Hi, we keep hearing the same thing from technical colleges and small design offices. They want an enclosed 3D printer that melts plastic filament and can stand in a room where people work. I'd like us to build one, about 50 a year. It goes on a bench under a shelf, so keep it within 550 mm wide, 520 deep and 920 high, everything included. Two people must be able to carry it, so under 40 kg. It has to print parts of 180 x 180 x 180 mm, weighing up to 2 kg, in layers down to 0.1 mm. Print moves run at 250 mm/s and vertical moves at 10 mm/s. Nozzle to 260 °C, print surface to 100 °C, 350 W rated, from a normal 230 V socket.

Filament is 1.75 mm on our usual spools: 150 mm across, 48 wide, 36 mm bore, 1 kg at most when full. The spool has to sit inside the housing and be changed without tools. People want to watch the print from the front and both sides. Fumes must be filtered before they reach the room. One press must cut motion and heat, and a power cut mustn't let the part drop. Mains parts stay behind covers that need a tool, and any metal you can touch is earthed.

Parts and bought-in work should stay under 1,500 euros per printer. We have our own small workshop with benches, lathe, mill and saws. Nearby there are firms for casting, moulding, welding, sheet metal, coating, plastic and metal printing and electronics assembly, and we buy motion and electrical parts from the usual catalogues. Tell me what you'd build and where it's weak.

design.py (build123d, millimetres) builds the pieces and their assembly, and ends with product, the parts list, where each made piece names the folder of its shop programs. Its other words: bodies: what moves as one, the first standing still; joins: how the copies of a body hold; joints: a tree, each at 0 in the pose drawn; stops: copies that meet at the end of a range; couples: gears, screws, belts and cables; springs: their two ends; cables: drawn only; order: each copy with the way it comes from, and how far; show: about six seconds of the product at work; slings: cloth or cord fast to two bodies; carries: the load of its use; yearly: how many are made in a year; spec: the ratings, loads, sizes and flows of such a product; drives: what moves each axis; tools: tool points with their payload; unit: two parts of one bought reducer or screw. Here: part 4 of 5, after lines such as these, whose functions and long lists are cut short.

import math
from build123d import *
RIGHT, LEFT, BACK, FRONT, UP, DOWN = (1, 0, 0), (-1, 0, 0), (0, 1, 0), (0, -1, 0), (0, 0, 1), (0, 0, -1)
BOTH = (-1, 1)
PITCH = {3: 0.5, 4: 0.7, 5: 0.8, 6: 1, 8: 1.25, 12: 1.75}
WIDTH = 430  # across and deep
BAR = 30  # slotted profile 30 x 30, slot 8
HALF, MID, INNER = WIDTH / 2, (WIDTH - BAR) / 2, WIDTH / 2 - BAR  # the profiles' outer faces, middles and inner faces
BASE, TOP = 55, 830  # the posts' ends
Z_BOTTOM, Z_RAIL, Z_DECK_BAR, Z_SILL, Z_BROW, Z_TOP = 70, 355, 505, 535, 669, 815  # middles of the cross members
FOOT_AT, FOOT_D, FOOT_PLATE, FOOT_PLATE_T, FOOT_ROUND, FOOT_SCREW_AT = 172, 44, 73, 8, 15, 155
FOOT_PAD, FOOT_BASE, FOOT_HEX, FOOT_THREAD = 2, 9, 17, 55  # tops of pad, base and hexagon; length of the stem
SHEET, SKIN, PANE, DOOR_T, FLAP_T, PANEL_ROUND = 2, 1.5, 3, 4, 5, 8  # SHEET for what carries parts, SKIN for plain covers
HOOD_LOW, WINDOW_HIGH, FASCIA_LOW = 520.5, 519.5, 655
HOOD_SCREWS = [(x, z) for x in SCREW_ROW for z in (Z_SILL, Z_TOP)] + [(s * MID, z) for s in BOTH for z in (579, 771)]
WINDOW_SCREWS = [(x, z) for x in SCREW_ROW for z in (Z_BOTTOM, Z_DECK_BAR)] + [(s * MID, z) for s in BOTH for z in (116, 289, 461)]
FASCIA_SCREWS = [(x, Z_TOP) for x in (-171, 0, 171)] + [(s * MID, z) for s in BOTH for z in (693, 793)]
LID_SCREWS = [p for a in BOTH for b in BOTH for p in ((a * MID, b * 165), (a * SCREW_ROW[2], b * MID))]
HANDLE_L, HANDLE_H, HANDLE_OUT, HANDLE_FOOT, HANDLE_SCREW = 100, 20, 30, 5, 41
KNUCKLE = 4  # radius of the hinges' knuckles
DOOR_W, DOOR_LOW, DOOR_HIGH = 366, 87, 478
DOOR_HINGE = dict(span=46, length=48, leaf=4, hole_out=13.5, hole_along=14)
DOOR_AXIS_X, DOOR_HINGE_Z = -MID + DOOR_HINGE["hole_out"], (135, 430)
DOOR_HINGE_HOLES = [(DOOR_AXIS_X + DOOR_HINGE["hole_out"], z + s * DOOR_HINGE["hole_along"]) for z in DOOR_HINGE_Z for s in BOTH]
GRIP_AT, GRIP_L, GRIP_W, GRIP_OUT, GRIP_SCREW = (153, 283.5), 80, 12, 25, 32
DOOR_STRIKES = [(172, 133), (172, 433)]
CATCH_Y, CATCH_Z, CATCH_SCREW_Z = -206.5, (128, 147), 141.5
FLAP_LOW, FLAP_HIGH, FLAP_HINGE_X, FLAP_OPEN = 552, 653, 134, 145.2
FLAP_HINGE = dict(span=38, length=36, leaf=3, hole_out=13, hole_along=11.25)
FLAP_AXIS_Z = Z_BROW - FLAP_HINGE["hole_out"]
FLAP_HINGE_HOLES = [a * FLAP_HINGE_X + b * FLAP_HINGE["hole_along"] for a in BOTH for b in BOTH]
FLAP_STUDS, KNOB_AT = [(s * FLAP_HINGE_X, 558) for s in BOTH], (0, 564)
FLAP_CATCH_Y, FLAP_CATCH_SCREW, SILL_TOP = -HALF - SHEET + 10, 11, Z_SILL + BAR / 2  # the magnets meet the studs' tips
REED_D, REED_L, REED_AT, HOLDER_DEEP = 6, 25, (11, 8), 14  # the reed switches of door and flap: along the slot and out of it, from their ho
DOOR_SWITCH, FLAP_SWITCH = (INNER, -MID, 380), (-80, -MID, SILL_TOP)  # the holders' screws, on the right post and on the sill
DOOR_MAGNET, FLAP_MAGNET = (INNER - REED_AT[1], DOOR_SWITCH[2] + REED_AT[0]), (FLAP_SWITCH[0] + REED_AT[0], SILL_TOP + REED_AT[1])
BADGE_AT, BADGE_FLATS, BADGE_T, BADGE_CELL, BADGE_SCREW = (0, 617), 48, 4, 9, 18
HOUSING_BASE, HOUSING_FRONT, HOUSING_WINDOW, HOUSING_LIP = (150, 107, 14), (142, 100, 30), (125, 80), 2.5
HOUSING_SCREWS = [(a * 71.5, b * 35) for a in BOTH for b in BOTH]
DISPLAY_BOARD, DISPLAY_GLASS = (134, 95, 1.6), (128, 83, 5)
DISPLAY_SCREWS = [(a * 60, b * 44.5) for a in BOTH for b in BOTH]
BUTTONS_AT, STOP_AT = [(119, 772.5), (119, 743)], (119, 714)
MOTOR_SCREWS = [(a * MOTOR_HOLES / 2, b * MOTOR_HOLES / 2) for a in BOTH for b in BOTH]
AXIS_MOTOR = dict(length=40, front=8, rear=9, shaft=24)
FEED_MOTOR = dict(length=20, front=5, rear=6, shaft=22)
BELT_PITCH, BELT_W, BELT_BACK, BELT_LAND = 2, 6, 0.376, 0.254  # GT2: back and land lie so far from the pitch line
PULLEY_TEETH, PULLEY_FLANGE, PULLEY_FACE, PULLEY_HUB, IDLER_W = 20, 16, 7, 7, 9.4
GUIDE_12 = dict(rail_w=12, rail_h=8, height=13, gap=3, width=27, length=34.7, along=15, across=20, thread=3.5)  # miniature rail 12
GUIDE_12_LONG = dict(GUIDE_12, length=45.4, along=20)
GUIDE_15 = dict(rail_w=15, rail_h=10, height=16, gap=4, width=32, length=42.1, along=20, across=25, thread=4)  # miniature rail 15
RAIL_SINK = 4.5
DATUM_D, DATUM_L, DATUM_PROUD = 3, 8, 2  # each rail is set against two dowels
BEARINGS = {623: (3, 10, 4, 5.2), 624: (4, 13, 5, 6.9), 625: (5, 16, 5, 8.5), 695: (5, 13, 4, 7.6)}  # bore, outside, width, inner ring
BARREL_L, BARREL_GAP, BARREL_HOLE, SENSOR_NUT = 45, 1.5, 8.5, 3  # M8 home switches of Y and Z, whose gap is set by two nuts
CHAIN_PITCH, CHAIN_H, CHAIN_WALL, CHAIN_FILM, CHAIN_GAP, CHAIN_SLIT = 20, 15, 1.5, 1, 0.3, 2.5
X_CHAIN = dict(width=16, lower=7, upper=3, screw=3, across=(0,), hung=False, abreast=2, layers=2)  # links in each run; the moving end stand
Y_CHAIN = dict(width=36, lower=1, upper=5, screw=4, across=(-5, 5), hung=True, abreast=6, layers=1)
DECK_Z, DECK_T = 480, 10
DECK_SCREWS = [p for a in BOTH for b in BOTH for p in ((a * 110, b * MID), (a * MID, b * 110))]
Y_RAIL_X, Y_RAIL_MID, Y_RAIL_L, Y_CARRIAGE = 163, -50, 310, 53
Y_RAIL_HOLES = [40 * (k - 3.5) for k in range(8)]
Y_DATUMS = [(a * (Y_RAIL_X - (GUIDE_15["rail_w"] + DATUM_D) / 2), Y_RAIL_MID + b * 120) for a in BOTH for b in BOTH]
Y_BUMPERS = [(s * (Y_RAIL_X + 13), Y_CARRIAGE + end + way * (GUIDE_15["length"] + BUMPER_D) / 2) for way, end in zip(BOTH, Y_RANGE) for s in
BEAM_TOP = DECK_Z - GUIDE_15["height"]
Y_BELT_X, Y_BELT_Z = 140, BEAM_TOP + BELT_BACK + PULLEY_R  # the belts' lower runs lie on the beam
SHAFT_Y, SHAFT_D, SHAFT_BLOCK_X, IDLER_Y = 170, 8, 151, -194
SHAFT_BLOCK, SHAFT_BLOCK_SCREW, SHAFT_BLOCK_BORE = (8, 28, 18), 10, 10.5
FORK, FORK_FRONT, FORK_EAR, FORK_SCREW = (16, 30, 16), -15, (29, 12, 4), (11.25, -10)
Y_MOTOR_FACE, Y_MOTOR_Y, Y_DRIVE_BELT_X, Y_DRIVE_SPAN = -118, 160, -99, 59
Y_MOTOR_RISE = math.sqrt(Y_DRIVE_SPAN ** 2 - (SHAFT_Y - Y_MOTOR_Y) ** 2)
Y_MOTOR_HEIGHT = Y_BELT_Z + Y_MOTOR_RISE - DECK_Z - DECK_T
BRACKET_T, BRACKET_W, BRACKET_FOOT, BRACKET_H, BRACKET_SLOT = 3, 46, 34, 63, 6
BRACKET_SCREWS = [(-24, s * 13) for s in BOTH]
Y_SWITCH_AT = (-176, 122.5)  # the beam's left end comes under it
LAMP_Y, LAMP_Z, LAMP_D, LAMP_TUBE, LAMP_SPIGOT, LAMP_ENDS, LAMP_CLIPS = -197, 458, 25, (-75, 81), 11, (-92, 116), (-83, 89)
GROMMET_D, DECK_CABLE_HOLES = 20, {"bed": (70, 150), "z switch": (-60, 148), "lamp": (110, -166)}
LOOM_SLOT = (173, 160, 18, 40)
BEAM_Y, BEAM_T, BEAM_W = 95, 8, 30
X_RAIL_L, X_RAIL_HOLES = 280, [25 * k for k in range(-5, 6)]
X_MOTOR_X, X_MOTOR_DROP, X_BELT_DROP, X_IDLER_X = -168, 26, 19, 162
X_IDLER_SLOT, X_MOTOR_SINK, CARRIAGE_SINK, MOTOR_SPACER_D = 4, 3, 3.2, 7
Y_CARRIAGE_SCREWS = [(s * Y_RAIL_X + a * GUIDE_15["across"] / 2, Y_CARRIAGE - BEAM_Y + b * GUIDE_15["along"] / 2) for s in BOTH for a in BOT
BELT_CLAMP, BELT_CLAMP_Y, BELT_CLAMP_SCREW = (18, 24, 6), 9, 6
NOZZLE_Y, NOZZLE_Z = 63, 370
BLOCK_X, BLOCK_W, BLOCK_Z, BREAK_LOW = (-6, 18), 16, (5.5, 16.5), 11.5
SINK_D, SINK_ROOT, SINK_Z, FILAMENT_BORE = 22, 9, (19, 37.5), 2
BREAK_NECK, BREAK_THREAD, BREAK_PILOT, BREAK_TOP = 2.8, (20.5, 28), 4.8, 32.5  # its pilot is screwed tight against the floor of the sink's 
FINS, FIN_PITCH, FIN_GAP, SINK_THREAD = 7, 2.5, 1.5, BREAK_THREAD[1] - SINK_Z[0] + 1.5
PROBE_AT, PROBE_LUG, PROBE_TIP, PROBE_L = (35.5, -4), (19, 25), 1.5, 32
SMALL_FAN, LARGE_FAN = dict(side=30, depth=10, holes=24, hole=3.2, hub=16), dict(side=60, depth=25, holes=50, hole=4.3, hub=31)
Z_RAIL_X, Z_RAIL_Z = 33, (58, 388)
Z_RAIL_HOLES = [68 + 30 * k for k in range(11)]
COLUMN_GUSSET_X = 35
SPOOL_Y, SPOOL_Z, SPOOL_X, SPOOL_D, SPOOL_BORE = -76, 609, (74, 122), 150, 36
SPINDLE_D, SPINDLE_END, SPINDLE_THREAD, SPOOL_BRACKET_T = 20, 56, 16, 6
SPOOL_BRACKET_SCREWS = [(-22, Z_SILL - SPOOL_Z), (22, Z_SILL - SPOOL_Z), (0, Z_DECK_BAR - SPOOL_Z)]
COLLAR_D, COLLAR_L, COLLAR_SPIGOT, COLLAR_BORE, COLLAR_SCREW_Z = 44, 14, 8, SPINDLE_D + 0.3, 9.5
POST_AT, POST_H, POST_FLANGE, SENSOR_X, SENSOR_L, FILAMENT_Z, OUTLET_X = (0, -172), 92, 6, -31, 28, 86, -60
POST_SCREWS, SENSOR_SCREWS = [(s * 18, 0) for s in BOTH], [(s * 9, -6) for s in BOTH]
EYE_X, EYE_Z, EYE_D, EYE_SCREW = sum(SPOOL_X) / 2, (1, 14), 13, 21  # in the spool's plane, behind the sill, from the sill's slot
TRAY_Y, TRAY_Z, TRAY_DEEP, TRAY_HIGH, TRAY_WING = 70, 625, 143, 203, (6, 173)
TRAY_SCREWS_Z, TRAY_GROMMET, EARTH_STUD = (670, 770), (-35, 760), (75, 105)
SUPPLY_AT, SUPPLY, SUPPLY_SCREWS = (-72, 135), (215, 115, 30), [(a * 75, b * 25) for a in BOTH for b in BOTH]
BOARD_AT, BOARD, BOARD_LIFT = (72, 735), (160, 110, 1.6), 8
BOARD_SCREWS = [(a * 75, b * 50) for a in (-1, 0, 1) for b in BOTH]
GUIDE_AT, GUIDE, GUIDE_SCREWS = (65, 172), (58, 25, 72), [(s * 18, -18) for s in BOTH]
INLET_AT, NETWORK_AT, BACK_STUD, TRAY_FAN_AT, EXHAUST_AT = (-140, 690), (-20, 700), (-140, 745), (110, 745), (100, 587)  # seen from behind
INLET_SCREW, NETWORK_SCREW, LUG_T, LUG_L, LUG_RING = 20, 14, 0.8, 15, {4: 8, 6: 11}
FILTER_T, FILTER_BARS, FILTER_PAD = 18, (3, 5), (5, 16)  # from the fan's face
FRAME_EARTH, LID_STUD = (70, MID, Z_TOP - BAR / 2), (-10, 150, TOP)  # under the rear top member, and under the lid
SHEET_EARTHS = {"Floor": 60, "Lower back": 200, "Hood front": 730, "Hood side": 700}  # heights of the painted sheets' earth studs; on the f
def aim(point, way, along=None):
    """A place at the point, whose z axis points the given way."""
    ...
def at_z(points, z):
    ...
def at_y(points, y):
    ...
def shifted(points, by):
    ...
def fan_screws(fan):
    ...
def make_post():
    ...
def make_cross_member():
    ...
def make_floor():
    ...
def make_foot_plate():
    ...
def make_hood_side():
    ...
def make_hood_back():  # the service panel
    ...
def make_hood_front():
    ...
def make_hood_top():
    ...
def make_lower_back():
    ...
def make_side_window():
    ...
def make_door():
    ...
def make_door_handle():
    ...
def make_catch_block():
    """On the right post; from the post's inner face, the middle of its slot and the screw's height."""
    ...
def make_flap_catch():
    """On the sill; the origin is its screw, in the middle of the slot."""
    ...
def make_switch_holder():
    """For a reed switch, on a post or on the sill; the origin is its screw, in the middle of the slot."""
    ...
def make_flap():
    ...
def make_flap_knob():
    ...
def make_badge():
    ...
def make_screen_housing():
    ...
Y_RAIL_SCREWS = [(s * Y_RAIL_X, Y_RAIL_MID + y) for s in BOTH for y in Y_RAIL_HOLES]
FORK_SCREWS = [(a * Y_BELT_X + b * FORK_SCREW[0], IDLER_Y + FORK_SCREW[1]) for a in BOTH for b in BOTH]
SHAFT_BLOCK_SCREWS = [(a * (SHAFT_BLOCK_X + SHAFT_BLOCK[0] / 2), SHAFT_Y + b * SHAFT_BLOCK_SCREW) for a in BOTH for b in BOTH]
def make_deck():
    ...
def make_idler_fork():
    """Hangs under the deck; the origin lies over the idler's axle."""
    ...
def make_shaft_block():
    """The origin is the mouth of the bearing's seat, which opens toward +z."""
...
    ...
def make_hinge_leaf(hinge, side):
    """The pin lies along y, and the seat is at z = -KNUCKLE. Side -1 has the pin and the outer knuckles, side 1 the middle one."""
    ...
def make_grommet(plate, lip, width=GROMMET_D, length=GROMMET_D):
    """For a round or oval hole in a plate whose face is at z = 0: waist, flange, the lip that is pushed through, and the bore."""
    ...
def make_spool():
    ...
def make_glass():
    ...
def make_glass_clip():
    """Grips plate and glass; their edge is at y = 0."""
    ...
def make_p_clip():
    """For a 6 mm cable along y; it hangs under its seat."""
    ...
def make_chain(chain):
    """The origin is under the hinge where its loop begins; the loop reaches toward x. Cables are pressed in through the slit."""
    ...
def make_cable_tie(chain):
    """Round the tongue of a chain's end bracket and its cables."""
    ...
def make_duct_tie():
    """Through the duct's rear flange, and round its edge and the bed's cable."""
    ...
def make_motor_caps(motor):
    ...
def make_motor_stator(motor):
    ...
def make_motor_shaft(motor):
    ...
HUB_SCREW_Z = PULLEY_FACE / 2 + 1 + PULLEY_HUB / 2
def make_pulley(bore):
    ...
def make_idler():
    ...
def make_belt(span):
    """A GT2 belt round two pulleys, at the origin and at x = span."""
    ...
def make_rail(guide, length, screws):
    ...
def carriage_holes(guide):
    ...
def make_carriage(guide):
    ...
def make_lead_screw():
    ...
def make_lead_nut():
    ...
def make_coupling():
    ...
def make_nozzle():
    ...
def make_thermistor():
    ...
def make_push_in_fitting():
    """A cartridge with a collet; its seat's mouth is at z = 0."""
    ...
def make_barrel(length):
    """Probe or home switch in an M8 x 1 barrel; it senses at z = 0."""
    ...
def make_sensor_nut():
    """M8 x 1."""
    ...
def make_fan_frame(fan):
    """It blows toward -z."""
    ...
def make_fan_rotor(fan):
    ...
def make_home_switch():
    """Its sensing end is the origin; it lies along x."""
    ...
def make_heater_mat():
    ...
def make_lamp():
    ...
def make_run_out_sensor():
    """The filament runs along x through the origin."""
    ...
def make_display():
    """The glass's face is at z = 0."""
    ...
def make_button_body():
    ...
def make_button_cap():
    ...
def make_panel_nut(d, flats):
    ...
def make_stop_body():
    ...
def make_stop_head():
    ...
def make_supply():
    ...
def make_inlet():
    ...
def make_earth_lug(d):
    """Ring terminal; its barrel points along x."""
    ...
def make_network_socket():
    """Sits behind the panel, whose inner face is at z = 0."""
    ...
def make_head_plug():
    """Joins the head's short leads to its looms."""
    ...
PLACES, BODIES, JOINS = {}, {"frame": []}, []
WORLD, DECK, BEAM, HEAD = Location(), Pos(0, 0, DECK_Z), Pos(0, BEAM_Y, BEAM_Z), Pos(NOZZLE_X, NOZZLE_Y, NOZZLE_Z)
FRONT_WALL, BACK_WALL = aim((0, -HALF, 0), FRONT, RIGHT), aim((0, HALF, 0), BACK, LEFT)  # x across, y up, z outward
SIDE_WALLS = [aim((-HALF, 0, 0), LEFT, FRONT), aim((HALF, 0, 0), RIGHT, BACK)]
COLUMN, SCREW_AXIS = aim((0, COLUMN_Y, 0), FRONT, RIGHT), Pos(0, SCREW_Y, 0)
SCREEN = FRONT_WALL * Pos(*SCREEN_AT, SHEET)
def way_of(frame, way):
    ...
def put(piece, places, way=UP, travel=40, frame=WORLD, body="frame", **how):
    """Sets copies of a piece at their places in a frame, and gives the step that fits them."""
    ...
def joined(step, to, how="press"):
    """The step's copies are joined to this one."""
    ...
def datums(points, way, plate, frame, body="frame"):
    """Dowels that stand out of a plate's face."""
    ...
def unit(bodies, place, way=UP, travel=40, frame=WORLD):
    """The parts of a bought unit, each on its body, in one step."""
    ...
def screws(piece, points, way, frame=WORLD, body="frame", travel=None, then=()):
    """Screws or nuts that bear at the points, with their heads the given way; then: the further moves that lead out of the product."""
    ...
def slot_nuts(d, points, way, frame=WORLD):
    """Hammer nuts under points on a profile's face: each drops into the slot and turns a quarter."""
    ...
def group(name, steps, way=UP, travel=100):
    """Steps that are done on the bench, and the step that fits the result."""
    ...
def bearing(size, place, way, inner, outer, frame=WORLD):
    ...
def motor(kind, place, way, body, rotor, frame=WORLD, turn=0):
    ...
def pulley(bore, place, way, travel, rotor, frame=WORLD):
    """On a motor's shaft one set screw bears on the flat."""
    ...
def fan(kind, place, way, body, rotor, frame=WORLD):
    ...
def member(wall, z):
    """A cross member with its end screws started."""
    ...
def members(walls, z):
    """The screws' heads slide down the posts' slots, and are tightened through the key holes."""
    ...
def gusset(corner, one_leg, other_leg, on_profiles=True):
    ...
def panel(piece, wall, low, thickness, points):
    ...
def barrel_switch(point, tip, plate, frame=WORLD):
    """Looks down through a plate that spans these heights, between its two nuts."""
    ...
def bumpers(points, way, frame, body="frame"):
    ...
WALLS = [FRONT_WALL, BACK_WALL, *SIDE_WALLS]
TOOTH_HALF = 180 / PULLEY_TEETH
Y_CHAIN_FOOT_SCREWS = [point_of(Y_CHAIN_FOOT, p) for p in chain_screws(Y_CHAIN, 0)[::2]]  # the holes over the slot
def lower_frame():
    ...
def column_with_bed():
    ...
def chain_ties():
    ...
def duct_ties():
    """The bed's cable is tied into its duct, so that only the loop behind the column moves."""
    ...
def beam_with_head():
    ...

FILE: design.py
def deck_with_gantry():
    shaft_at, deck_top = Pos(0, SHAFT_Y, Y_BELT_Z), DECK_Z + DECK_T
    face = Pos(Y_MOTOR_FACE, Y_MOTOR_Y, deck_top)
    to_motor = (0, Y_MOTOR_Y - SHAFT_Y, Y_MOTOR_RISE)
    shaft = [put("Cross shaft", [aim((0, 0, 0), RIGHT)], frame=shaft_at, body="cross shaft"),
             *pulley(8, aim((Y_DRIVE_BELT_X, 0, 0), RIGHT, to_motor) * Rot(0, 0, TOOTH_HALF), LEFT, 70, "cross shaft", shaft_at)]
    steps = [put("Deck", [WORLD], frame=DECK), datums(Y_DATUMS, DOWN, "Deck-1", DECK), put("Deck grommet", at_z(DECK_CABLE_HOLES.values(), deck_top), UP, 15), put("Oval grommet", [(*LOOM_SLOT[:2], deck_top)], UP, 15)]

    def shaft_end(s):
        seat = shaft_at * aim((s * SHAFT_BLOCK_X, 0, 0), (-s, 0, 0), (0, -s, 0))
        return [*pulley(8, aim((s * Y_BELT_X, 0, 0), (-s, 0, 0), (0, s, 0)) * Rot(0, 0, TOOTH_HALF), (s, 0, 0), 35, "cross shaft", shaft_at),
                *group(f"shaft block {s + 2}", [put("Shaft block", [seat]), bearing(695, (0, 0, -BEARINGS[695][2]), UP, "cross shaft", "frame", seat)], (s, 0, 0), 15)]

    left_end, right_end = shaft_end(-1), shaft_end(1)
    for k, wall in enumerate(WALLS):
        steps += group(f"deck member {k + 1}", member(wall, Z_DECK_BAR) + slot_nuts(6, [p for p in at_z(DECK_SCREWS, deck_top) if abs((wall.inverse() * Pos(p)).position.Z) < BAR], DOWN), UP, 20)
    steps += [screws("Button screw M6x16", at_z(DECK_SCREWS, 0), DOWN, DECK),
              put("Y rail", [aim((s * Y_RAIL_X, Y_RAIL_MID, 0), DOWN, BACK) for s in BOTH], DOWN, 20, DECK),
              screws("Cap screw M3x12", at_z(Y_RAIL_SCREWS, RAIL_SINK - GUIDE_15["rail_h"]), DOWN, DECK, travel=20),
              put("Y carriage", [aim((s * Y_RAIL_X, Y_CARRIAGE, 0), DOWN, BACK) for s in BOTH], BACK, 80, DECK, "beam"),
              *bumpers(at_z(Y_BUMPERS, 0), DOWN, DECK), *barrel_switch(Y_SWITCH_AT, BEAM_TOP + BARREL_GAP, (DECK_Z, deck_top)),
              *group("cross shaft", shaft + right_end, DOWN, 30), screws("Cap screw M3x25", at_z(SHAFT_BLOCK_SCREWS[2:], -SHAFT_BLOCK[2]), DOWN, DECK)]
    for s, name in zip(BOTH, ("left idler", "right idler")):
        axle = aim((s * Y_BELT_X, IDLER_Y, Y_BELT_Z), RIGHT, BACK)
        steps += group(name, [put("Idler fork", [(s * Y_BELT_X, IDLER_Y, DECK_Z)]), unit({"Idler": name, "Idler hub": "frame"}, axle * Rot(0, 0, TOOTH_HALF), BACK, 25),
                              put("Dowel 5x16", [(0, 0, -FORK[0] / 2)], UP, 20, axle)], DOWN, 25)
    motor_at = aim((0, 0, Y_MOTOR_HEIGHT), RIGHT, BACK)
    steps += [screws("Cap screw M3x10", at_z(FORK_SCREWS, -FORK_EAR[2]), DOWN, DECK),
              put("Y motor bracket", [WORLD], frame=face), screws("Button screw M4x10", at_z(BRACKET_SCREWS, BRACKET_T), UP, face),
              motor("Axis motor", aim((0, 0, Y_MOTOR_HEIGHT), RIGHT, DOWN), LEFT, "frame", "y rotor", face, -90), screws("Cap screw M3x6", at_z(MOTOR_SCREWS, BRACKET_T), UP, face * motor_at),
              *pulley(5, aim((Y_DRIVE_BELT_X, Y_MOTOR_Y, Y_BELT_Z + Y_MOTOR_RISE), LEFT, FRONT), RIGHT, 25, "y rotor"),
              put("Y drive belt", [aim((Y_DRIVE_BELT_X, 0, 0), RIGHT, to_motor)], frame=shaft_at, in_place="wound"),  # endless: it is slipped over the shaft's left end, which is still bare
              *left_end, screws("Cap screw M3x25", at_z(SHAFT_BLOCK_SCREWS[:2], -SHAFT_BLOCK[2]), DOWN, DECK),
              *group("beam", beam_with_head(), DOWN, 60), screws("Cap screw M3x8", at_z(Y_CARRIAGE_SCREWS, CARRIAGE_SINK), DOWN, BEAM, "beam", 14),
              put("Y belt", [aim((s * Y_BELT_X, 0, 0), RIGHT, FRONT) for s in BOTH], frame=shaft_at, in_place="wound")]
    for s in BOTH:
        steps += [put("Belt clamp", [(s * Y_BELT_X, BELT_CLAMP_Y, BEAM_T)], frame=BEAM, body="beam", path=[[0, 0, 2], [0, 30, 0], [-s * 20, 0, 0], [0, 0, -20]])]
    return [*steps, screws("Cap screw M3x12", at_z(BELT_CLAMP_SCREWS, BEAM_T + BELT_CLAMP[2]), UP, BEAM, "beam", 35),
            put("Lamp clip", [(x, LAMP_Y, 0) for x in LAMP_CLIPS], DOWN, 20, DECK), screws("Cap screw M4x12", [(x, LAMP_Y, -6) for x in LAMP_CLIPS], DOWN, DECK, travel=35),
            put("Lamp", [(0, LAMP_Y, LAMP_Z)], DOWN, 20)]


def guard_switch(name, seat):
    """A reed switch, kept closed by the magnet on the door or the flap."""
    x, z = REED_AT
    holder = put("Switch holder", [WORLD], frame=seat)
    reed = joined(put("Reed switch", [aim((x, -HOLDER_DEEP / 2, z), BACK)], BACK, 30, seat), holder["put"][0], "glue")
    return [*slot_nuts(4, [(0, 0, 0)], UP, seat), *group(name, [holder, reed], way_of(seat, UP), 20), screws("Button screw M4x10", [(0, 0, 4)], UP, seat)]


def flap_catches():
    seats = [(x - FLAP_CATCH_SCREW, -MID, SILL_TOP) for x, _ in FLAP_STUDS]
    return [*slot_nuts(4, seats, UP), put("Flap catch", seats), screws("Button screw M4x10", [Vector(p) + (0, 0, 4) for p in seats], UP),
            put("Magnet", [aim(p, BACK) for p in at_y(FLAP_STUDS, FLAP_CATCH_Y)], FRONT, 10),
            *guard_switch("flap switch", aim(FLAP_SWITCH, UP, RIGHT))]


def spool_bay():
    bracket, post = aim((INNER, SPOOL_Y, SPOOL_Z), LEFT, FRONT), Pos(*POST_AT, DECK_Z + DECK_T)
    sensor, eye = post * Pos(SENSOR_X, 0, FILAMENT_Z), Pos(EYE_X, -INNER, Z_SILL)
    holder = [put("Spool bracket", [bracket]), put("Spindle", [(0, 0, SPOOL_BRACKET_T)], UP, 20, bracket), screws("Button screw M8x20", [(0, 0, 0)], DOWN, bracket)]

    def collar(x, way):
        at = aim((x, SPOOL_Y, SPOOL_Z), way, (0, way[0], 0))
        return [put("Spool collar", [at], LEFT, x - SPINDLE_END + 20), screws("Thumb screw M4x16", [(0, SPINDLE_D / 2 + 16, COLLAR_SCREW_Z)], BACK, at)]

    inlet = [put("Filament eye", [eye]), joined(put("Push-in fitting", [aim((0, POST_AT[1] + INNER, EYE_Z[0]), DOWN)], DOWN, 20, eye), "Filament eye-1", "glue")]
    return [*slot_nuts(4, [(EYE_SCREW, 0, 0)], BACK, eye), *group("filament eye", inlet, BACK, 20), screws("Button screw M4x10", [(EYE_SCREW, 4, 0)], BACK, eye),
            *slot_nuts(6, at_z(SPOOL_BRACKET_SCREWS, 0), UP, bracket), *group("spool holder", holder, LEFT, 20), screws("Cap screw M6x12", at_z(SPOOL_BRACKET_SCREWS, SPOOL_BRACKET_T), UP, bracket, then=[(0, 0, 20), (0, 70, 0), (0, 0, 320)]),
            *collar(SPOOL_X[1], RIGHT), put("Spool", [aim((SPOOL_X[0], SPOOL_Y, SPOOL_Z), RIGHT)], LEFT, 75, body="spool"), *collar(SPOOL_X[0], LEFT),
            put("Sensor post", [post]), screws("Cap screw M4x12", at_z(POST_SCREWS, POST_FLANGE), UP, post),
            joined(put("Push-in fitting", [aim((OUTLET_X, 0, FILAMENT_Z), LEFT)], LEFT, 10, post), "Sensor post-1", "glue"),
            put("Run-out sensor", [sensor], FRONT, 15), screws("Tapping screw 2.9x16", at_y(SENSOR_SCREWS, -5), FRONT, sensor)]


CONTROLLER = aim((BOARD_AT[0], TRAY_Y + SHEET + BOARD_LIFT, BOARD_AT[1]), BACK, LEFT)
SUPPLY_PLACE = Pos(*SUPPLY_AT, TRAY_Z + SHEET)

def earth_lugs(frame, seat, leads):
    """On a stud along the frame's z, between two nuts."""
    on_nut = seat + NUTS[4][1]
    return [screws("Nut M4", [(0, 0, seat)], UP, frame, travel=16), *[put("Earth lug M4", [aim((0, 0, on_nut + k * LUG_T), UP, way)], UP, 16, frame) for k, way in enumerate(leads)],
            screws("Nut M4", [(0, 0, on_nut + len(leads) * LUG_T)], UP, frame)]


def earth_stud(frame, sheet, leads):
    """A screw through a sheet whose inner face is at z = 0: the first nut clamps it on a washer that bites into the bare metal."""
    return [screws("Button screw M4x16", [(0, 0, -sheet)], DOWN, frame), put("Toothed lock washer M4", [WORLD], UP, 16, frame), *earth_lugs(frame, 0.5, leads)]


def frame_earth(seat=aim(FRAME_EARTH, DOWN, RIGHT)):
    """Two wide washers bridge the slot; the teeth of the first cut through the anodising on both sides of it."""
    return [*slot_nuts(6, [(0, 0, 0)], UP, seat), put("Contact washer M6", [WORLD], UP, 10, seat), put("Wide washer M6", [(0, 0, 1.4)], UP, 10, seat),
            put("Earth lug M6", [(0, 0, 3)], UP, 10, seat), screws("Cap screw M6x12", [(0, 0, 3 + LUG_T)], UP, seat)]


def sheet_seat(wall, height):
    """Where a painted sheet's earth lead meets the profile beside it."""
    return frame_earth(wall * aim((-INNER, height, -BAR / 2), RIGHT, BACK))


def sheet_stud(sheet, wall, height):
    """A painted sheet's step, with its welded stud and the lug of its earth lead."""
    stud = wall * aim((BAR - INNER, height, 0), DOWN, BACK)
    return [sheet, joined(put("Weld stud M4x12", [WORLD], UP, 15, stud), sheet["put"][0], "weld"), *earth_lugs(stud, 1, [RIGHT])]


def lid():
    """It closes the tray, so it has an earth lead of its own."""
    stud = aim(LID_STUD, DOWN, RIGHT)
    steps = [put("Hood top", [(0, 0, TOP)]), joined(put("Weld stud M4x12", [stud], DOWN, 15), "Hood top-1", "weld"), *earth_lugs(stud, 1, [RIGHT])]
    return [*slot_nuts(6, at_z(LID_SCREWS, TOP), UP), *group("lid", steps, UP, 40), screws("Flanged screw M6x10", at_z(LID_SCREWS, TOP + SKIN), UP)]


def electrics():
    floor = TRAY_Z + SHEET
    tray = [put("Tray", [(0, TRAY_Y, TRAY_Z)]), put("Standoff M3x10", [aim(p, BACK) for p in at_y(shifted(BOARD_SCREWS, BOARD_AT), TRAY_Y)], FRONT, 15),
            put("Grommet", [aim(*at_y([TRAY_GROMMET], TRAY_Y), FRONT)], FRONT, 10),
            put("Cable guide", [(*GUIDE_AT, TRAY_Z)], DOWN, 10), screws("Tapping screw 2.9x9.5", at_z(shifted(GUIDE_SCREWS, GUIDE_AT), floor), UP),
            *earth_stud(Pos(*EARTH_STUD, floor), SHEET, (RIGHT, LEFT, BACK, (1, 1, 0), (-1, 1, 0))),
            put("Power supply", [SUPPLY_PLACE], BACK, 140), screws("Button screw M4x6", at_z(SUPPLY_SCREWS, -SHEET), DOWN, SUPPLY_PLACE),
            put("Controller board", [CONTROLLER], BACK, 30), screws("Cap screw M3x6", at_z(BOARD_SCREWS, BOARD[2]), UP, CONTROLLER)]
    return [*[step for s in BOTH for step in slot_nuts(6, [(s * INNER, MID, z) for z in TRAY_SCREWS_Z], (-s, 0, 0))], *group("tray", tray, UP, 290),
            *[screws("Flanged screw M6x10", [(s * (INNER - SHEET), MID, z) for z in TRAY_SCREWS_Z], (-s, 0, 0)) for s in BOTH]]


def service_panel():
    depth = LARGE_FAN["depth"]
    inlet, network, cooling, exhaust = [BACK_WALL * Pos(*at, 0) for at in (INLET_AT, NETWORK_AT, TRAY_FAN_AT, EXHAUST_AT)]
    steps = [put("Hood back", [(0, HOOD_LOW, 0)], frame=BACK_WALL), put("Mains inlet", [(0, 0, SKIN)], frame=inlet),
             screws("Countersunk screw M3x8", [(s * INLET_SCREW, 0, SKIN + 3) for s in BOTH], UP, inlet), screws("Nut M3", [(s * INLET_SCREW, 0, 0) for s in BOTH], DOWN, inlet),
             put("Network socket", [WORLD], DOWN, 20, network), screws("Button screw M3x6", [(s * NETWORK_SCREW, 0, SKIN) for s in BOTH], UP, network),
             *earth_stud(BACK_WALL * aim((*BACK_STUD, 0), DOWN, LEFT), SKIN, [RIGHT]),
             fan("Case fan", (0, 0, -depth), DOWN, "frame", "tray fan", cooling), screws("Cap screw M4x35", at_z(fan_screws(LARGE_FAN), SKIN), UP, cooling),
             screws("Nut M4", at_z(fan_screws(LARGE_FAN), -depth), DOWN, cooling),
             fan("Case fan", aim((0, 0, 0), DOWN, RIGHT), DOWN, "frame", "exhaust fan", exhaust), screws("Cap screw M4x50", at_z(fan_screws(LARGE_FAN), SKIN), UP, exhaust),
             put("Filter box", [aim((0, 0, -depth), DOWN, RIGHT)], DOWN, 25, exhaust), put("Carbon pad", [aim((0, 0, -depth - FILTER_PAD[0]), DOWN, RIGHT)], DOWN, 25, exhaust),
             screws("Nut M4", at_z(fan_screws(LARGE_FAN), -depth - FILTER_T), DOWN, exhaust)]
    return [*slot_nuts(6, at_z(HOOD_SCREWS, 0), UP, BACK_WALL), *group("service panel", steps, BACK, 60), screws("Flanged screw M6x10", at_z(HOOD_SCREWS, SKIN), UP, BACK_WALL)]


def control_panel():
    glass = HOUSING_FRONT[2] - HOUSING_LIP
    screen = [put("Screen housing", [SCREEN]), put("Display", [(0, 0, glass)], DOWN, 35, SCREEN),
              screws("Tapping screw 2.2x6.5", at_z(DISPLAY_SCREWS, glass - DISPLAY_GLASS[2] - DISPLAY_BOARD[2]), DOWN, SCREEN, travel=30)]
    steps = [*sheet_stud(put("Hood front", [(0, FASCIA_LOW, 0)], frame=FRONT_WALL), FRONT_WALL, SHEET_EARTHS["Hood front"]), put("Grommet", [SCREEN], FRONT, 10),
             *group("screen", screen, FRONT, 20), screws("Tapping screw 2.9x9.5", at_z(HOUSING_SCREWS, -SHEET), DOWN, SCREEN),
             *[unit({"Button body": "frame", "Button cap": name}, (*at, SHEET), UP, 30, FRONT_WALL) for at, name in zip(BUTTONS_AT, ("start button", "light button"))],
             screws("Button nut", at_z(BUTTONS_AT, 0), DOWN, FRONT_WALL, travel=25),
             unit({"Stop body": "frame", "Stop head": "stop button"}, (*STOP_AT, SHEET), UP, 40, FRONT_WALL), screws("Stop nut", [(*STOP_AT, 0)], DOWN, FRONT_WALL, travel=35)]
    return [*sheet_seat(FRONT_WALL, SHEET_EARTHS["Hood front"]), *slot_nuts(6, at_z(FASCIA_SCREWS, 0), UP, FRONT_WALL), *slot_nuts(4, [(x, Z_BROW, 0) for x in FLAP_HINGE_HOLES], UP, FRONT_WALL),
            *group("control panel", steps, FRONT, 40), screws("Flanged screw M6x10", at_z(FASCIA_SCREWS, SHEET), UP, FRONT_WALL)]


def carrying_handle(wall, z, over, screw):
    return [put("Carrying handle", [(0, z, over)], frame=wall), screws(screw, [(s * HANDLE_SCREW, z, over + HANDLE_FOOT) for s in BOTH], UP, wall, travel=45)]


def glazing():
    steps = []
    for wall in SIDE_WALLS:
        steps += [*slot_nuts(6, [(s * HANDLE_SCREW, Z_DECK_BAR, 0) for s in BOTH], UP, wall), *panel("Side window", wall, BASE, PANE, WINDOW_SCREWS),
                  *carrying_handle(wall, Z_DECK_BAR, PANE, "Button screw M6x16")]
    steps += [*slot_nuts(6, [(s * HANDLE_SCREW, Z_SILL, 0) for s in BOTH], UP, FRONT_WALL), *carrying_handle(FRONT_WALL, Z_SILL, 0, "Button screw M6x12")]
    inside, flap_holes = SHEET - FLAP_T, [(x, FLAP_AXIS_Z - FLAP_HINGE["hole_out"]) for x in FLAP_HINGE_HOLES]
    badge_holes = shifted([(s * BADGE_SCREW, 0) for s in BOTH], BADGE_AT)
    on_flap, on_door = dict(frame=FRONT_WALL, body="flap"), dict(frame=FRONT_WALL, body="door")
    flap = [put("Flap", [(0, FLAP_LOW, inside)], **on_flap),
            *[unit({"Flap hinge fixed leaf": "frame", "Flap hinge moving leaf": "flap"}, aim((s * FLAP_HINGE_X, FLAP_AXIS_Z, SHEET + KNUCKLE), UP, FRONT), UP, 20, FRONT_WALL) for s in BOTH],
            screws("Countersunk screw M4x12", at_z(flap_holes, SHEET + FLAP_HINGE["leaf"]), UP, **on_flap), screws("Nut M4", at_z(flap_holes, inside), DOWN, **on_flap),
            screws("Strike screw M6x10", at_z(FLAP_STUDS, SHEET), UP, **on_flap), screws("Thin nut M6", at_z(FLAP_STUDS, inside), DOWN, **on_flap),
            put("Flap knob", [(*KNOB_AT, SHEET)], **on_flap), screws("Button screw M4x10", [(*KNOB_AT, inside)], DOWN, **on_flap),
            put("Badge", [(*BADGE_AT, SHEET)], **on_flap), screws("Countersunk screw M3x12", at_z(badge_holes, SHEET + BADGE_T), UP, **on_flap), screws("Nut M3", at_z(badge_holes, inside), DOWN, **on_flap),
            joined(put("Magnet", [aim((*FLAP_MAGNET, inside), DOWN)], DOWN, 10, **on_flap), "Flap-1", "glue")]
    door = [put("Door", [(0, DOOR_LOW, -DOOR_T)], **on_door),
            *[unit({"Door hinge fixed leaf": "frame", "Door hinge moving leaf": "door"}, (DOOR_AXIS_X, z, KNUCKLE), UP, 20, FRONT_WALL) for z in DOOR_HINGE_Z],
            screws("Countersunk screw M4x12", at_z(DOOR_HINGE_HOLES, DOOR_HINGE["leaf"]), UP, **on_door), screws("Nut M4", at_z(DOOR_HINGE_HOLES, -DOOR_T), DOWN, **on_door),
            screws("Strike screw M6x8", at_z(DOOR_STRIKES, 0), UP, **on_door), screws("Thin nut M6", at_z(DOOR_STRIKES, -DOOR_T), DOWN, **on_door),
            put("Door handle", [(*GRIP_AT, 0)], **on_door), screws("Tapping screw 2.9x13", [(GRIP_AT[0], GRIP_AT[1] + s * GRIP_SCREW, -DOOR_T) for s in BOTH], DOWN, **on_door),
            joined(put("Magnet", [aim((*DOOR_MAGNET, -DOOR_T), DOWN)], DOWN, 10, **on_door), "Door-1", "glue")]
    catch, on_post = (INNER, -MID, CATCH_SCREW_Z), [(-MID, z) for _, z in DOOR_HINGE_HOLES]
    return [*steps, *group("flap", flap, FRONT, 20), screws("Countersunk screw M4x12", [(x, Z_BROW, SHEET + FLAP_HINGE["leaf"]) for x in FLAP_HINGE_HOLES], UP, FRONT_WALL),
            *slot_nuts(4, [catch], LEFT), put("Catch block", [catch], LEFT, 20), screws("Cap screw M4x12", [(-6, 0, 0)], LEFT, Pos(catch), travel=28),
            put("Magnet", [aim(*at_y(DOOR_STRIKES[:1], CATCH_Y), BACK)], FRONT, 10), *guard_switch("door switch", aim(DOOR_SWITCH, LEFT, UP)),
            *slot_nuts(4, at_z(on_post, 0), UP, FRONT_WALL), *group("door", door, FRONT, 20), screws("Countersunk screw M4x12", at_z(on_post, DOOR_HINGE["leaf"]), UP, FRONT_WALL)]


# Set screws, and the screws on beam, head and bed, go in with thread locker
ORDER = [*lower_frame(),
         *slot_nuts(4, at_y(COLUMN_SCREWS, INNER), FRONT), *group("column", column_with_bed(), UP, TOP), screws("Cap screw M4x12", at_z(COLUMN_SCREWS, 0), UP, COLUMN, travel=20, then=[(0, 0, 50), (0, -WIDTH, 0)]),
         *group("gantry", deck_with_gantry(), UP, TOP - NOZZLE_Z + 10),
         screws("Button screw M4x8", [Vector(p) + (0, 0, CHAIN_WALL) for p in Y_CHAIN_FOOT_SCREWS], UP, travel=25, then=[(40, 0, 0)]),
         *[step for s in BOTH for step in gusset((s * COLUMN_GUSSET_X, INNER, DECK_Z), DOWN, BACK, on_profiles=False)],
         *members(WALLS, Z_SILL), *flap_catches(), *spool_bay(), *members([FRONT_WALL], Z_BROW),
         *[step for s in BOTH for z, way in ((Z_SILL + BAR / 2, UP), (Z_BROW - BAR / 2, DOWN)) for step in gusset((s * INNER, -MID, z), way, (-s, 0, 0))],
         *electrics(), *chain_ties(), duct_ties(), *members(WALLS, Z_TOP), *frame_earth(),
         *panel("Lower back", BACK_WALL, BASE, SKIN, WINDOW_SCREWS), *service_panel(), *control_panel(),
         *[step for wall in SIDE_WALLS for step in panel("Hood side", wall, HOOD_LOW, SKIN, HOOD_SCREWS)],
         *lid(), *glazing()]


def copies(piece, shape):
    return [place * shape for place in PLACES[piece]]


if __name__ == "__main__":
    assembly = Compound(children=[
        *copies("Post", make_post()),  # Post
        *copies("Cross member", make_cross_member()),  # Cross member
        *copies("Floor", make_floor()),  # Floor
        *copies("Foot plate", make_foot_plate()),  # Foot plate
        *copies("Hood side", make_hood_side()),  # Hood side
        *copies("Hood back", make_hood_back()),  # Hood back
        *copies("Hood front", make_hood_front()),  # Hood front
        *copies("Hood top", make_hood_top()),  # Hood top
        *copies("Lower back", make_lower_back()),  # Lower back
        *copies("Side window", make_side_window()),  # Side window
        *copies("Door", make_door()),  # Door
        *copies("Door handle", make_door_handle()),  # Door handle
        *copies("Catch block", make_catch_block()),  # Catch block
        *copies("Flap catch", make_flap_catch()),  # Flap catch
        *copies("Switch holder", make_switch_holder()),  # Switch holder
        *copies("Flap", make_flap()),  # Flap
        *copies("Flap knob", make_flap_knob()),  # Flap knob
        *copies("Badge", make_badge()),  # Badge
        *copies("Screen housing", make_screen_housing()),  # Screen housing
        *copies("Deck", make_deck()),  # Deck
        *copies("Idler fork", make_idler_fork()),  # Idler fork
        *copies("Shaft block", make_shaft_block()),  # Shaft block
        *copies("Cross shaft", make_cross_shaft()),  # Cross shaft
        *copies("Y motor bracket", make_y_motor_bracket()),  # Y motor bracket
        *copies("Lamp clip", make_lamp_clip()),  # Lamp clip
        *copies("Bumper", make_bumper()),  # Bumper
        *copies("Beam", make_beam()),  # Beam
        *copies("Motor spacer", make_motor_spacer()),  # Motor spacer
        *copies("Idler spacer", make_idler_spacer()),  # Idler spacer
        *copies("Belt clamp", make_belt_clamp()),  # Belt clamp
        *copies("Loom hanger", make_loom_hanger()),  # Loom hanger
        *copies("Loom bracket", make_loom_bracket()),  # Loom bracket
        *copies("Chain shelf", make_chain_shelf()),  # Chain shelf
        *copies("Heater block", make_heater_block()),  # Heater block
        *copies("Heat break", make_heat_break()),  # Heat break
        *copies("Heat sink", make_heat_sink()),  # Heat sink
        *copies("Feeder", make_feeder()),  # Feeder
        *copies("Tube guide", make_tube_guide()),  # Tube guide
        *copies("Feeder lever", make_feeder_lever()),  # Feeder lever
        *copies("Feed wheel", make_feed_wheel()),  # Feed wheel
        *copies("Pinion", make_pinion()),  # Pinion
        *copies("Feed gear", make_feed_gear()),  # Feed gear
        *copies("Head carrier", make_head_carrier()),  # Head carrier
        *copies("Belt plate", make_belt_plate()),  # Belt plate
        *copies("Fan shroud", make_fan_shroud()),  # Fan shroud
        *copies("Loom arm", make_loom_arm()),  # Loom arm
        *copies("Lever spring", make_lever_spring()),  # Lever spring
        *copies("Column", make_column()),  # Column
        *copies("Foot block", make_foot_block()),  # Foot block
        *copies("Z motor plate", make_z_motor_plate()),  # Z motor plate
        *copies("Saddle", make_saddle()),  # Saddle
        *copies("Bed arm", make_bed_arm()),  # Bed arm
        *copies("Bed carrier", make_bed_carrier()),  # Bed carrier
        *copies("Heated plate", make_heated_plate()),  # Heated plate
        *copies("Bed spring", make_bed_spring()),  # Bed spring
        *copies("Buffer post", make_buffer_post()),  # Buffer post
        *copies("Cable duct", make_cable_duct()),  # Cable duct
        *copies("Cable guard", make_cable_guard()),  # Cable guard
        *copies("Spool bracket", make_spool_bracket()),  # Spool bracket
        *copies("Spindle", make_spindle()),  # Spindle
        *copies("Spool collar", make_spool_collar()),  # Spool collar
        *copies("Sensor post", make_sensor_post()),  # Sensor post
        *copies("Filament eye", make_filament_eye()),  # Filament eye
        *copies("Tray", make_tray()),  # Tray
        *copies("Cable guide", make_cable_guide()),  # Cable guide
        *copies("Filter box", make_filter_box()),  # Filter box
        *copies("Controller board", make_controller_board()),  # Controller board

        *copies("Gusset", make_gusset()),  # Gusset
        *copies("Levelling foot", make_foot()),  # Levelling foot
        *copies("Levelling foot pad", make_foot_pad()),  # Levelling foot pad
        *copies("Lead nut", make_lead_nut()),  # Lead nut
        *copies("Axis motor caps", make_motor_caps(AXIS_MOTOR)),  # Axis motor caps
        *copies("Axis motor stator", make_motor_stator(AXIS_MOTOR)),  # Axis motor stator
        *copies("Axis motor shaft", make_motor_shaft(AXIS_MOTOR)),  # Axis motor shaft
        *copies("Heater mat", make_heater_mat()),  # Heater mat
        *copies("Z rail", make_rail(GUIDE_12, Z_RAIL_Z[1] - Z_RAIL_Z[0], [z - sum(Z_RAIL_Z) / 2 for z in Z_RAIL_HOLES])),  # Z rail
        *copies("Z carriage", make_carriage(GUIDE_12)),  # Z carriage
        *copies("Home switch", make_home_switch()),  # Home switch
        *copies("Bearing 625 inner ring", make_inner_ring(625)),  # Bearing 625 inner ring
        *copies("Bearing 625 outer ring", make_outer_ring(625)),  # Bearing 625 outer ring
        *copies("Lead screw", make_lead_screw()),  # Lead screw
        *copies("Coupling", make_coupling()),  # Coupling
        *copies("Glass", make_glass()),  # Glass
        *copies("Glass clip", make_glass_clip()),  # Glass clip
        *copies("P-clip", make_p_clip()),  # P-clip
        *copies("Pulley 8", make_pulley(8)),  # Pulley 8
        *copies("Bearing 695 inner ring", make_inner_ring(695)),  # Bearing 695 inner ring
        *copies("Bearing 695 outer ring", make_outer_ring(695)),  # Bearing 695 outer ring
        *copies("Y rail", make_rail(GUIDE_15, Y_RAIL_L, Y_RAIL_HOLES)),  # Y rail
        *copies("Y carriage", make_carriage(GUIDE_15)),  # Y carriage
        *copies("Idler", make_idler()),  # Idler
        *copies("Idler hub", make_ring(5.03, 7.6, -IDLER_W / 2, IDLER_W / 2)),  # Idler hub
        *copies("Pulley 5", make_pulley(5)),  # Pulley 5
        *copies("Y drive belt", make_belt(Y_DRIVE_SPAN)),  # Y drive belt
        *copies("X rail", make_rail(GUIDE_12_LONG, X_RAIL_L, X_RAIL_HOLES)),  # X rail
        *copies("X carriage", make_carriage(GUIDE_12_LONG)),  # X carriage
        *copies("Bearing 624 inner ring", make_inner_ring(624)),  # Bearing 624 inner ring
        *copies("Bearing 624 outer ring", make_outer_ring(624)),  # Bearing 624 outer ring
        *copies("Nozzle", make_nozzle()),  # Nozzle
        *copies("Cartridge heater", make_pin(6, 20)),  # Cartridge heater
        *copies("Thermistor", make_thermistor()),  # Thermistor
        *copies("Bearing 623 inner ring", make_inner_ring(623)),  # Bearing 623 inner ring
        *copies("Bearing 623 outer ring", make_outer_ring(623)),  # Bearing 623 outer ring
        *copies("Push-in fitting", make_push_in_fitting()),  # Push-in fitting
        *copies("Feed motor caps", make_motor_caps(FEED_MOTOR)),  # Feed motor caps
        *copies("Feed motor stator", make_motor_stator(FEED_MOTOR)),  # Feed motor stator
        *copies("Feed motor shaft", make_motor_shaft(FEED_MOTOR)),  # Feed motor shaft
        *copies("Head fan frame", make_fan_frame(SMALL_FAN)),  # Head fan frame
        *copies("Head fan rotor", make_fan_rotor(SMALL_FAN)),  # Head fan rotor
        *copies("Probe", make_barrel(PROBE_L)),  # Probe
        *copies("Barrel switch", make_barrel(BARREL_L)),  # Barrel switch
        *copies("Sensor nut", make_sensor_nut()),  # Sensor nut
        *copies("Head plug", make_head_plug()),  # Head plug
        *copies("X belt", make_belt(X_IDLER_X - X_MOTOR_X)),  # X belt
        *copies("Y belt", make_belt(SHAFT_Y - IDLER_Y)),  # Y belt
        *copies("X chain", make_chain(X_CHAIN)),  # X chain
        *copies("Y chain", make_chain(Y_CHAIN)),  # Y chain
        *copies("X chain tie", make_cable_tie(X_CHAIN)),  # X chain tie
        *copies("Y chain tie", make_cable_tie(Y_CHAIN)),  # Y chain tie
        *copies("Duct tie", make_duct_tie()),  # Duct tie
        *copies("Lamp", make_lamp()),  # Lamp
        *copies("Spool", make_spool()),  # Spool
        *copies("Run-out sensor", make_run_out_sensor()),  # Run-out sensor
        *copies("Grommet", make_grommet(SHEET, 2.5)),  # Grommet
        *copies("Deck grommet", make_grommet(DECK_T, 1)),  # Deck grommet
        *copies("Oval grommet", make_grommet(DECK_T, 1, *LOOM_SLOT[2:])),  # Oval grommet
        *copies("Earth lug M4", make_earth_lug(4)),  # Earth lug M4
        *copies("Earth lug M6", make_earth_lug(6)),  # Earth lug M6
        *copies("Toothed lock washer M4", make_ring(4.3, LUG_RING[4], 0, 0.5)),  # Toothed lock washer M4
        *copies("Contact washer M6", make_ring(6.1, 18, 0, 1.4)),  # Contact washer M6
        *copies("Wide washer M6", make_ring(6.4, 18, 0, 1.6)),  # Wide washer M6
        *copies("Power supply", make_supply()),  # Power supply
        *copies("Mains inlet", make_inlet()),  # Mains inlet
        *copies("Network socket", make_network_socket()),  # Network socket
        *copies("Case fan frame", make_fan_frame(LARGE_FAN)),  # Case fan frame
        *copies("Case fan rotor", make_fan_rotor(LARGE_FAN)),  # Case fan rotor
        *copies("Carbon pad", make_pin(55.8, FILTER_PAD[1] - FILTER_PAD[0])),  # Carbon pad
        *copies("Display", make_display()),  # Display
        *copies("Button body", make_button_body()),  # Button body
        *copies("Button cap", make_button_cap()),  # Button cap
        *copies("Stop body", make_stop_body()),  # Stop body
        *copies("Stop head", make_stop_head()),  # Stop head
        *copies("Carrying handle", make_carrying_handle()),  # Carrying handle
        *copies("Flap hinge fixed leaf", make_hinge_leaf(FLAP_HINGE, -1)),  # Flap hinge fixed leaf
        *copies("Flap hinge moving leaf", make_hinge_leaf(FLAP_HINGE, 1)),  # Flap hinge moving leaf
        *copies("Door hinge fixed leaf", make_hinge_leaf(DOOR_HINGE, -1)),  # Door hinge fixed leaf
        *copies("Door hinge moving leaf", make_hinge_leaf(DOOR_HINGE, 1)),  # Door hinge moving leaf
        *copies("Magnet", make_pin(6, 3)),  # Magnet
        *copies("Reed switch", make_pin(REED_D, REED_L)),  # Reed switch

        *copies("Button nut", make_panel_nut(12, 14)),  # Button nut
        *copies("Button screw M3x6", make_button_screw(3, 6)),  # Button screw M3x6
        *copies("Button screw M3x14", make_button_screw(3, 14)),  # Button screw M3x14
        *copies("Button screw M4x6", make_button_screw(4, 6)),  # Button screw M4x6
        *copies("Button screw M4x8", make_button_screw(4, 8)),  # Button screw M4x8
        *copies("Button screw M4x10", make_button_screw(4, 10)),  # Button screw M4x10
        *copies("Button screw M4x16", make_button_screw(4, 16)),  # Button screw M4x16
        *copies("Button screw M5x20", make_button_screw(5, 20)),  # Button screw M5x20
        *copies("Button screw M5x35", make_button_screw(5, 35)),  # Button screw M5x35
        *copies("Button screw M6x12", make_button_screw(6, 12)),  # Button screw M6x12
        *copies("Button screw M6x16", make_button_screw(6, 16)),  # Button screw M6x16
        *copies("Button screw M8x20", make_button_screw(8, 20)),  # Button screw M8x20
        *copies("Cap screw M3x6", make_cap_screw(3, 6)),  # Cap screw M3x6
        *copies("Cap screw M3x8", make_cap_screw(3, 8)),  # Cap screw M3x8
        *copies("Cap screw M3x10", make_cap_screw(3, 10)),  # Cap screw M3x10
        *copies("Cap screw M3x12", make_cap_screw(3, 12)),  # Cap screw M3x12
        *copies("Cap screw M3x20", make_cap_screw(3, 20)),  # Cap screw M3x20
        *copies("Cap screw M3x25", make_cap_screw(3, 25)),  # Cap screw M3x25
        *copies("Cap screw M3x35", make_cap_screw(3, 35)),  # Cap screw M3x35
        *copies("Cap screw M4x12", make_cap_screw(4, 12)),  # Cap screw M4x12
        *copies("Cap screw M4x16", make_cap_screw(4, 16)),  # Cap screw M4x16
        *copies("Cap screw M4x25", make_cap_screw(4, 25)),  # Cap screw M4x25
        *copies("Cap screw M4x35", make_cap_screw(4, 35)),  # Cap screw M4x35
        *copies("Cap screw M4x50", make_cap_screw(4, 50)),  # Cap screw M4x50
        *copies("Cap screw M6x10", make_cap_screw(6, 10)),  # Cap screw M6x10
        *copies("Cap screw M6x12", make_cap_screw(6, 12)),  # Cap screw M6x12
        *copies("Countersunk screw M3x8", make_countersunk_screw(3, 8)),  # Countersunk screw M3x8
        *copies("Countersunk screw M3x12", make_countersunk_screw(3, 12)),  # Countersunk screw M3x12
        *copies("Countersunk screw M4x12", make_countersunk_screw(4, 12)),  # Countersunk screw M4x12
        *copies("Countersunk screw M4x25", make_countersunk_screw(4, 25)),  # Countersunk screw M4x25
        *copies("Dowel 3x8", make_pin(DATUM_D, DATUM_L)),  # Dowel 3x8
        *copies("Dowel 3x16", make_pin(3, 16)),  # Dowel 3x16
        *copies("Dowel 4x10", make_pin(4, 10)),  # Dowel 4x10
        *copies("Dowel 4x16", make_pin(4, 16)),  # Dowel 4x16
        *copies("Dowel 5x16", make_pin(5, 16)),  # Dowel 5x16
        *copies("Flanged screw M6x10", make_button_screw(6, 10, flange=13.6)),  # Flanged screw M6x10
        *copies("Hammer nut M4", make_hammer_nut(4)),  # Hammer nut M4
        *copies("Hammer nut M6", make_hammer_nut(6)),  # Hammer nut M6
        *copies("Insert M3", make_ring(3, 4, -4, 0)),  # Insert M3
        *copies("Knurled nut M4", make_knurled_nut()),  # Knurled nut M4
        *copies("Lock nut M4", make_nut(4, 1.8)),  # Lock nut M4
        *copies("Lock nut M5", make_nut(5, 1.5)),  # Lock nut M5
        *copies("Nut M3", make_nut(3)),  # Nut M3
        *copies("Nut M4", make_nut(4)),  # Nut M4
        *copies("Nut M12", make_nut(12)),  # Nut M12
        *copies("Set screw M3x4", make_set_screw(3, 4)),  # Set screw M3x4
        *copies("Set screw M4x5", make_set_screw(4, 5)),  # Set screw M4x5
        *copies("Standoff M3x10", make_ring(3, 4.2, 0, 10)),  # Standoff M3x10
        *copies("Stop nut", make_panel_nut(16, 19)),  # Stop nut
        *copies("Strike screw M6x8", make_button_screw(6, 8, flange=13.6)),  # Strike screw M6x8
        *copies("Strike screw M6x10", make_button_screw(6, 10, flange=13.6)),  # Strike screw M6x10
        *copies("Tapping screw 2.2x6.5", make_tapping_screw(2.2, 6.5)),  # Tapping screw 2.2x6.5
        *copies("Tapping screw 2.9x9.5", make_tapping_screw(2.9, 9.5)),  # Tapping screw 2.9x9.5

        *copies("Tapping screw 2.9x13", make_tapping_screw(2.9, 13)),  # Tapping screw 2.9x13
        *copies("Tapping screw 2.9x16", make_tapping_screw(2.9, 16)),  # Tapping screw 2.9x16
        *copies("Tapping screw 2.9x32", make_tapping_screw(2.9, 32)),  # Tapping screw 2.9x32
        *copies("Thin nut M6", make_nut(6)),  # Thin nut M6
        *copies("Thumb screw M4x16", make_thumb_screw()),  # Thumb screw M4x16
        *copies("Washer M3", make_ring(3.2, 7, 0, 0.5)),  # Washer M3
        *copies("Washer M12", make_ring(13, 24, 0, 2.5)),  # Washer M12
        *copies("Weld stud M4x12", make_weld_stud()),  # Weld stud M4x12
    ])


# ================================================================ product
def made(folder, material, finish, *threads):
    return {"folder": folder, "material": material, "finish": finish, **({"threads": list(threads)} if threads else {})}


def bought(name, material, finish, grams, *threads, **more):
    return {"bought": name, "material": material, "finish": finish, "grams": grams, **({"threads": list(threads)} if threads else {}), **more}


def thread(d, start, way, length, male=False, pitch=None):
    return {"male": male, "d": d, "pitch": pitch or PITCH[d], "from": list(start), "to": [s + length * w for s, w in zip(start, way)]}


def motor_pieces(kind, name, caps, stator):
    return {f"{kind} caps": bought(name, "die-cast aluminium", "aluminium", caps, *[thread(3, p, DOWN, 4.5) for p in at_z(MOTOR_SCREWS, 0)]),
            f"{kind} stator": bought(name, "laminated steel", "black paint", stator), f"{kind} shaft": bought(name, "stainless steel 303", "ground steel", 4)}


def pulley_piece(bore):
    return bought(f"toothed pulley GT2 for a 6 mm belt, 20 teeth, bore {bore}", "aluminium", "aluminium", 5.5,
                  *[thread(3, (bore / 2 * x, bore / 2 * y, HUB_SCREW_Z), (x, y, 0), (PULLEY_FLANGE - bore) / 2) for x, y, _ in (RIGHT, BACK)])


def rail_pieces(axis, name, guide, rail, carriage):
    return {f"{axis} rail": bought(name, "bearing steel", "ground steel", rail),
            f"{axis} carriage": bought(name, "bearing steel", "ground steel", carriage, *[thread(3, p, DOWN, guide["thread"]) for p in carriage_holes(guide)])}


def belt_piece(span, kind):
    length = 2 * span + PULLEY_TEETH * BELT_PITCH
    return bought(f"timing belt round-tooth 2 mm, 6 wide, {kind}, {length} long", "rubber", "black rubber", round(0.0074 * length, 1))


STANDARDS = {"Cap screw": "ISO4762", "Button screw": "ISO7380", "Countersunk screw": "ISO10642", "Set screw": "ISO4026", "Tapping screw": "TAPPING",
             "Nut": "ISO4032", "Thin nut": "ISO4035", "Lock nut": "ISO10511", "Knurled nut": "DIN466", "Washer": "ISO7089", "Dowel": "ISO2338", "Standoff": "STANDOFF"}
PLATE_ALU, SHEET_ALU, PROFILE_ALU, WHITE = "aluminium 6061-T6", "aluminium 5052-H32", "aluminium 6063-T6", "white paint"
FOOT, IDLER = f"levelling foot M12 x {FOOT_THREAD}, base {FOOT_D}, rubber pad, 450 kg", "idler pulley GT2, 20 teeth, on ball bearings, bore 5"
LEAD_SCREW, BUTTON, STOP = "lead screw Tr8 x 2, 311 long, end turned to 5, with flanged brass nut", "push button 12 mm with an 11 mm flush cap, momentary, 2 A", "emergency stop button 16 mm, 19 mm head, twist release, 1 NC, 24 V 3 A"
HEAD_FAN, CASE_FAN, PROBE = "axial fan 30 x 30 x 10, 24 V 1.2 W, 7 m3/h", "axial fan 60 x 60 x 25, 24 V 2.2 W, 38 m3/h", "capacitive bed probe M8 x 32, 24 V, NPN, range 3"

PIECES = {
    "Post": made("post", PROFILE_ALU, "silver anodised aluminium"),
    "Cross member": made("cross_member", PROFILE_ALU, "silver anodised aluminium"),
    "Floor": made("floor", SHEET_ALU, "light grey paint"),
    "Foot plate": made("foot_plate", PLATE_ALU, "aluminium"),
    "Hood side": made("hood_side", SHEET_ALU, WHITE),
    "Hood back": made("hood_back", SHEET_ALU, "#202124 paint"),
    "Hood front": made("hood_front", SHEET_ALU, WHITE),
    "Hood top": made("hood_top", SHEET_ALU, WHITE),
    "Lower back": made("lower_back", SHEET_ALU, WHITE),
    "Side window": made("side_window", "acrylic", "#50555a clear"),
    "Door": made("door", "acrylic", "clear"),
    "Door handle": made("door_handle", "PA12", "white plastic"),
    "Catch block": made("catch_block", "PA12", "#b4bcd8 plastic"),
    "Flap catch": made("flap_catch", "PA12", "black plastic"),
    "Switch holder": made("switch_holder", "PA12", "black plastic"),
    "Flap": made("flap", "acrylic", "clear"),
    "Flap knob": made("flap_knob", PLATE_ALU, "polished aluminium"),
    "Badge": made("badge", "PETG", "#35b04a plastic"),
    "Screen housing": made("screen_housing", "PA12", "#35b04a plastic"),
    "Deck": made("deck", PLATE_ALU, "aluminium"),
    "Idler fork": made("idler_fork", PLATE_ALU, "aluminium"),
    "Shaft block": made("shaft_block", PLATE_ALU, "aluminium"),
    "Cross shaft": made("cross_shaft", "stainless steel 303", "stainless steel"),
    "Y motor bracket": made("y_motor_bracket", SHEET_ALU, "black paint"),
    "Lamp clip": made("lamp_clip", "PA12", "white plastic"),
    "Bumper": made("bumper", "acetal (POM)", "white plastic"),
    "Beam": made("beam", PLATE_ALU, "aluminium"),
    "Motor spacer": made("motor_spacer", PLATE_ALU, "aluminium"),
    "Idler spacer": made("idler_spacer", PLATE_ALU, "aluminium"),
    "Belt clamp": made("belt_clamp", "PA12", "black plastic"),
    "Loom hanger": made("loom_hanger", "PA12", "black plastic"),
    "Loom bracket": made("loom_bracket", "PA12", "black plastic"),
    "Chain shelf": made("chain_shelf", SHEET_ALU, "black paint"),
    "Heater block": made("heater_block", PLATE_ALU, "aluminium"),
    "Heat break": made("heat_break", "stainless steel 303", "stainless steel", thread(6, (0, 0, BREAK_LOW), UP, BLOCK_Z[1] - BREAK_LOW, True), thread(6, (0, 0, BREAK_THREAD[0]), UP, BREAK_THREAD[1] - BREAK_THREAD[0], True)),
    "Heat sink": made("heat_sink", PLATE_ALU, "aluminium", thread(6, (0, 0, SINK_Z[0]), UP, SINK_THREAD)),
    "Feeder": made("feeder", "PA12", "black plastic"),
    "Tube guide": made("tube_guide", "PA12", "black plastic"),
    "Feeder lever": made("feeder_lever", "PA12", "black plastic"),
    "Feed wheel": made("feed_wheel", "stainless steel 420", "stainless steel"),
    "Pinion": made("pinion", "brass C360", "brass"),
    "Feed gear": made("feed_gear", "brass C360", "brass"),
    "Head carrier": made("head_carrier", "PA12", "#2a8a3a plastic"),
    "Belt plate": made("belt_plate", SHEET_ALU, "aluminium"),
    "Fan shroud": made("fan_shroud", "PA12", "dark grey plastic"),
    "Loom arm": made("loom_arm", "PA12", "black plastic"),
    "Lever spring": made("lever_spring", "spring steel", "steel"),
    "Column": made("column", PLATE_ALU, "aluminium"),
    "Foot block": made("foot_block", PLATE_ALU, "aluminium"),
    "Z motor plate": made("z_motor_plate", PLATE_ALU, "aluminium"),
    "Saddle": made("saddle", PLATE_ALU, "aluminium"),
    "Bed arm": made("bed_arm", PLATE_ALU, "aluminium"),
    "Bed carrier": made("bed_carrier", PLATE_ALU, "aluminium"),
    "Heated plate": made("heated_plate", PLATE_ALU, "#18181a anodised aluminium"),
    "Bed spring": made("bed_spring", "spring steel", "steel"),
    "Buffer post": made("buffer_post", "acetal (POM)", "black plastic"),
    "Cable duct": made("cable_duct", PROFILE_ALU, "aluminium"),
    "Cable guard": made("cable_guard", PLATE_ALU, "aluminium"),
    "Spool bracket": made("spool_bracket", PLATE_ALU, "#18181a anodised aluminium"),
    "Spindle": made("spindle", PLATE_ALU, "#18181a anodised aluminium"),
    "Spool collar": made("spool_collar", "acetal (POM)", "black plastic"),
    "Sensor post": made("sensor_post", "PA12", "black plastic"),
    "Filament eye": made("filament_eye", "PA12", "black plastic"),
    "Tray": made("tray", SHEET_ALU, "aluminium"),
    "Cable guide": made("cable_guide", "PA12", "#1f5a2a plastic"),
    "Filter box": made("filter_box", "PA12", "black plastic"),
    "Controller board": made("controller_board", "FR4", "green"),

    **{piece: {"bought": f"{STANDARDS[kind]} {size}", "finish": "stainless steel"} for piece in PLACES for kind, _, size in [piece.rpartition(" ")] if kind in STANDARDS},
    **{f"Bearing {size} {ring} ring": {"bought": f"BEARING {size}"} for size in BEARINGS for ring in ("inner", "outer")},
    "Flanged screw M6x10": bought("flanged button head screw M6 x 10, ISO 7380-2", "stainless steel 304", "polished stainless steel", 4, thread(6, (0, 0, 0), DOWN, 10, True)),
    **{f"Strike screw M6x{length}": bought(f"flanged button head screw M6 x {length}, ISO 7380-2, nickel-plated steel", "mild steel", "nickel", 4, thread(6, (0, 0, 0), DOWN, length, True))
       for length in (8, 10)},  # steel, so that the catches' magnets hold them
    **{f"Hammer nut M{d}": bought(f"hammer nut with spring for profile 30, slot 8, M{d}, steel", "mild steel", "zinc steel", 3.3, thread(d, (0, 0, 1.6), DOWN, 5.8)) for d in (4, 6)},
    "Insert M3": {"bought": "INSERT M3x4"},
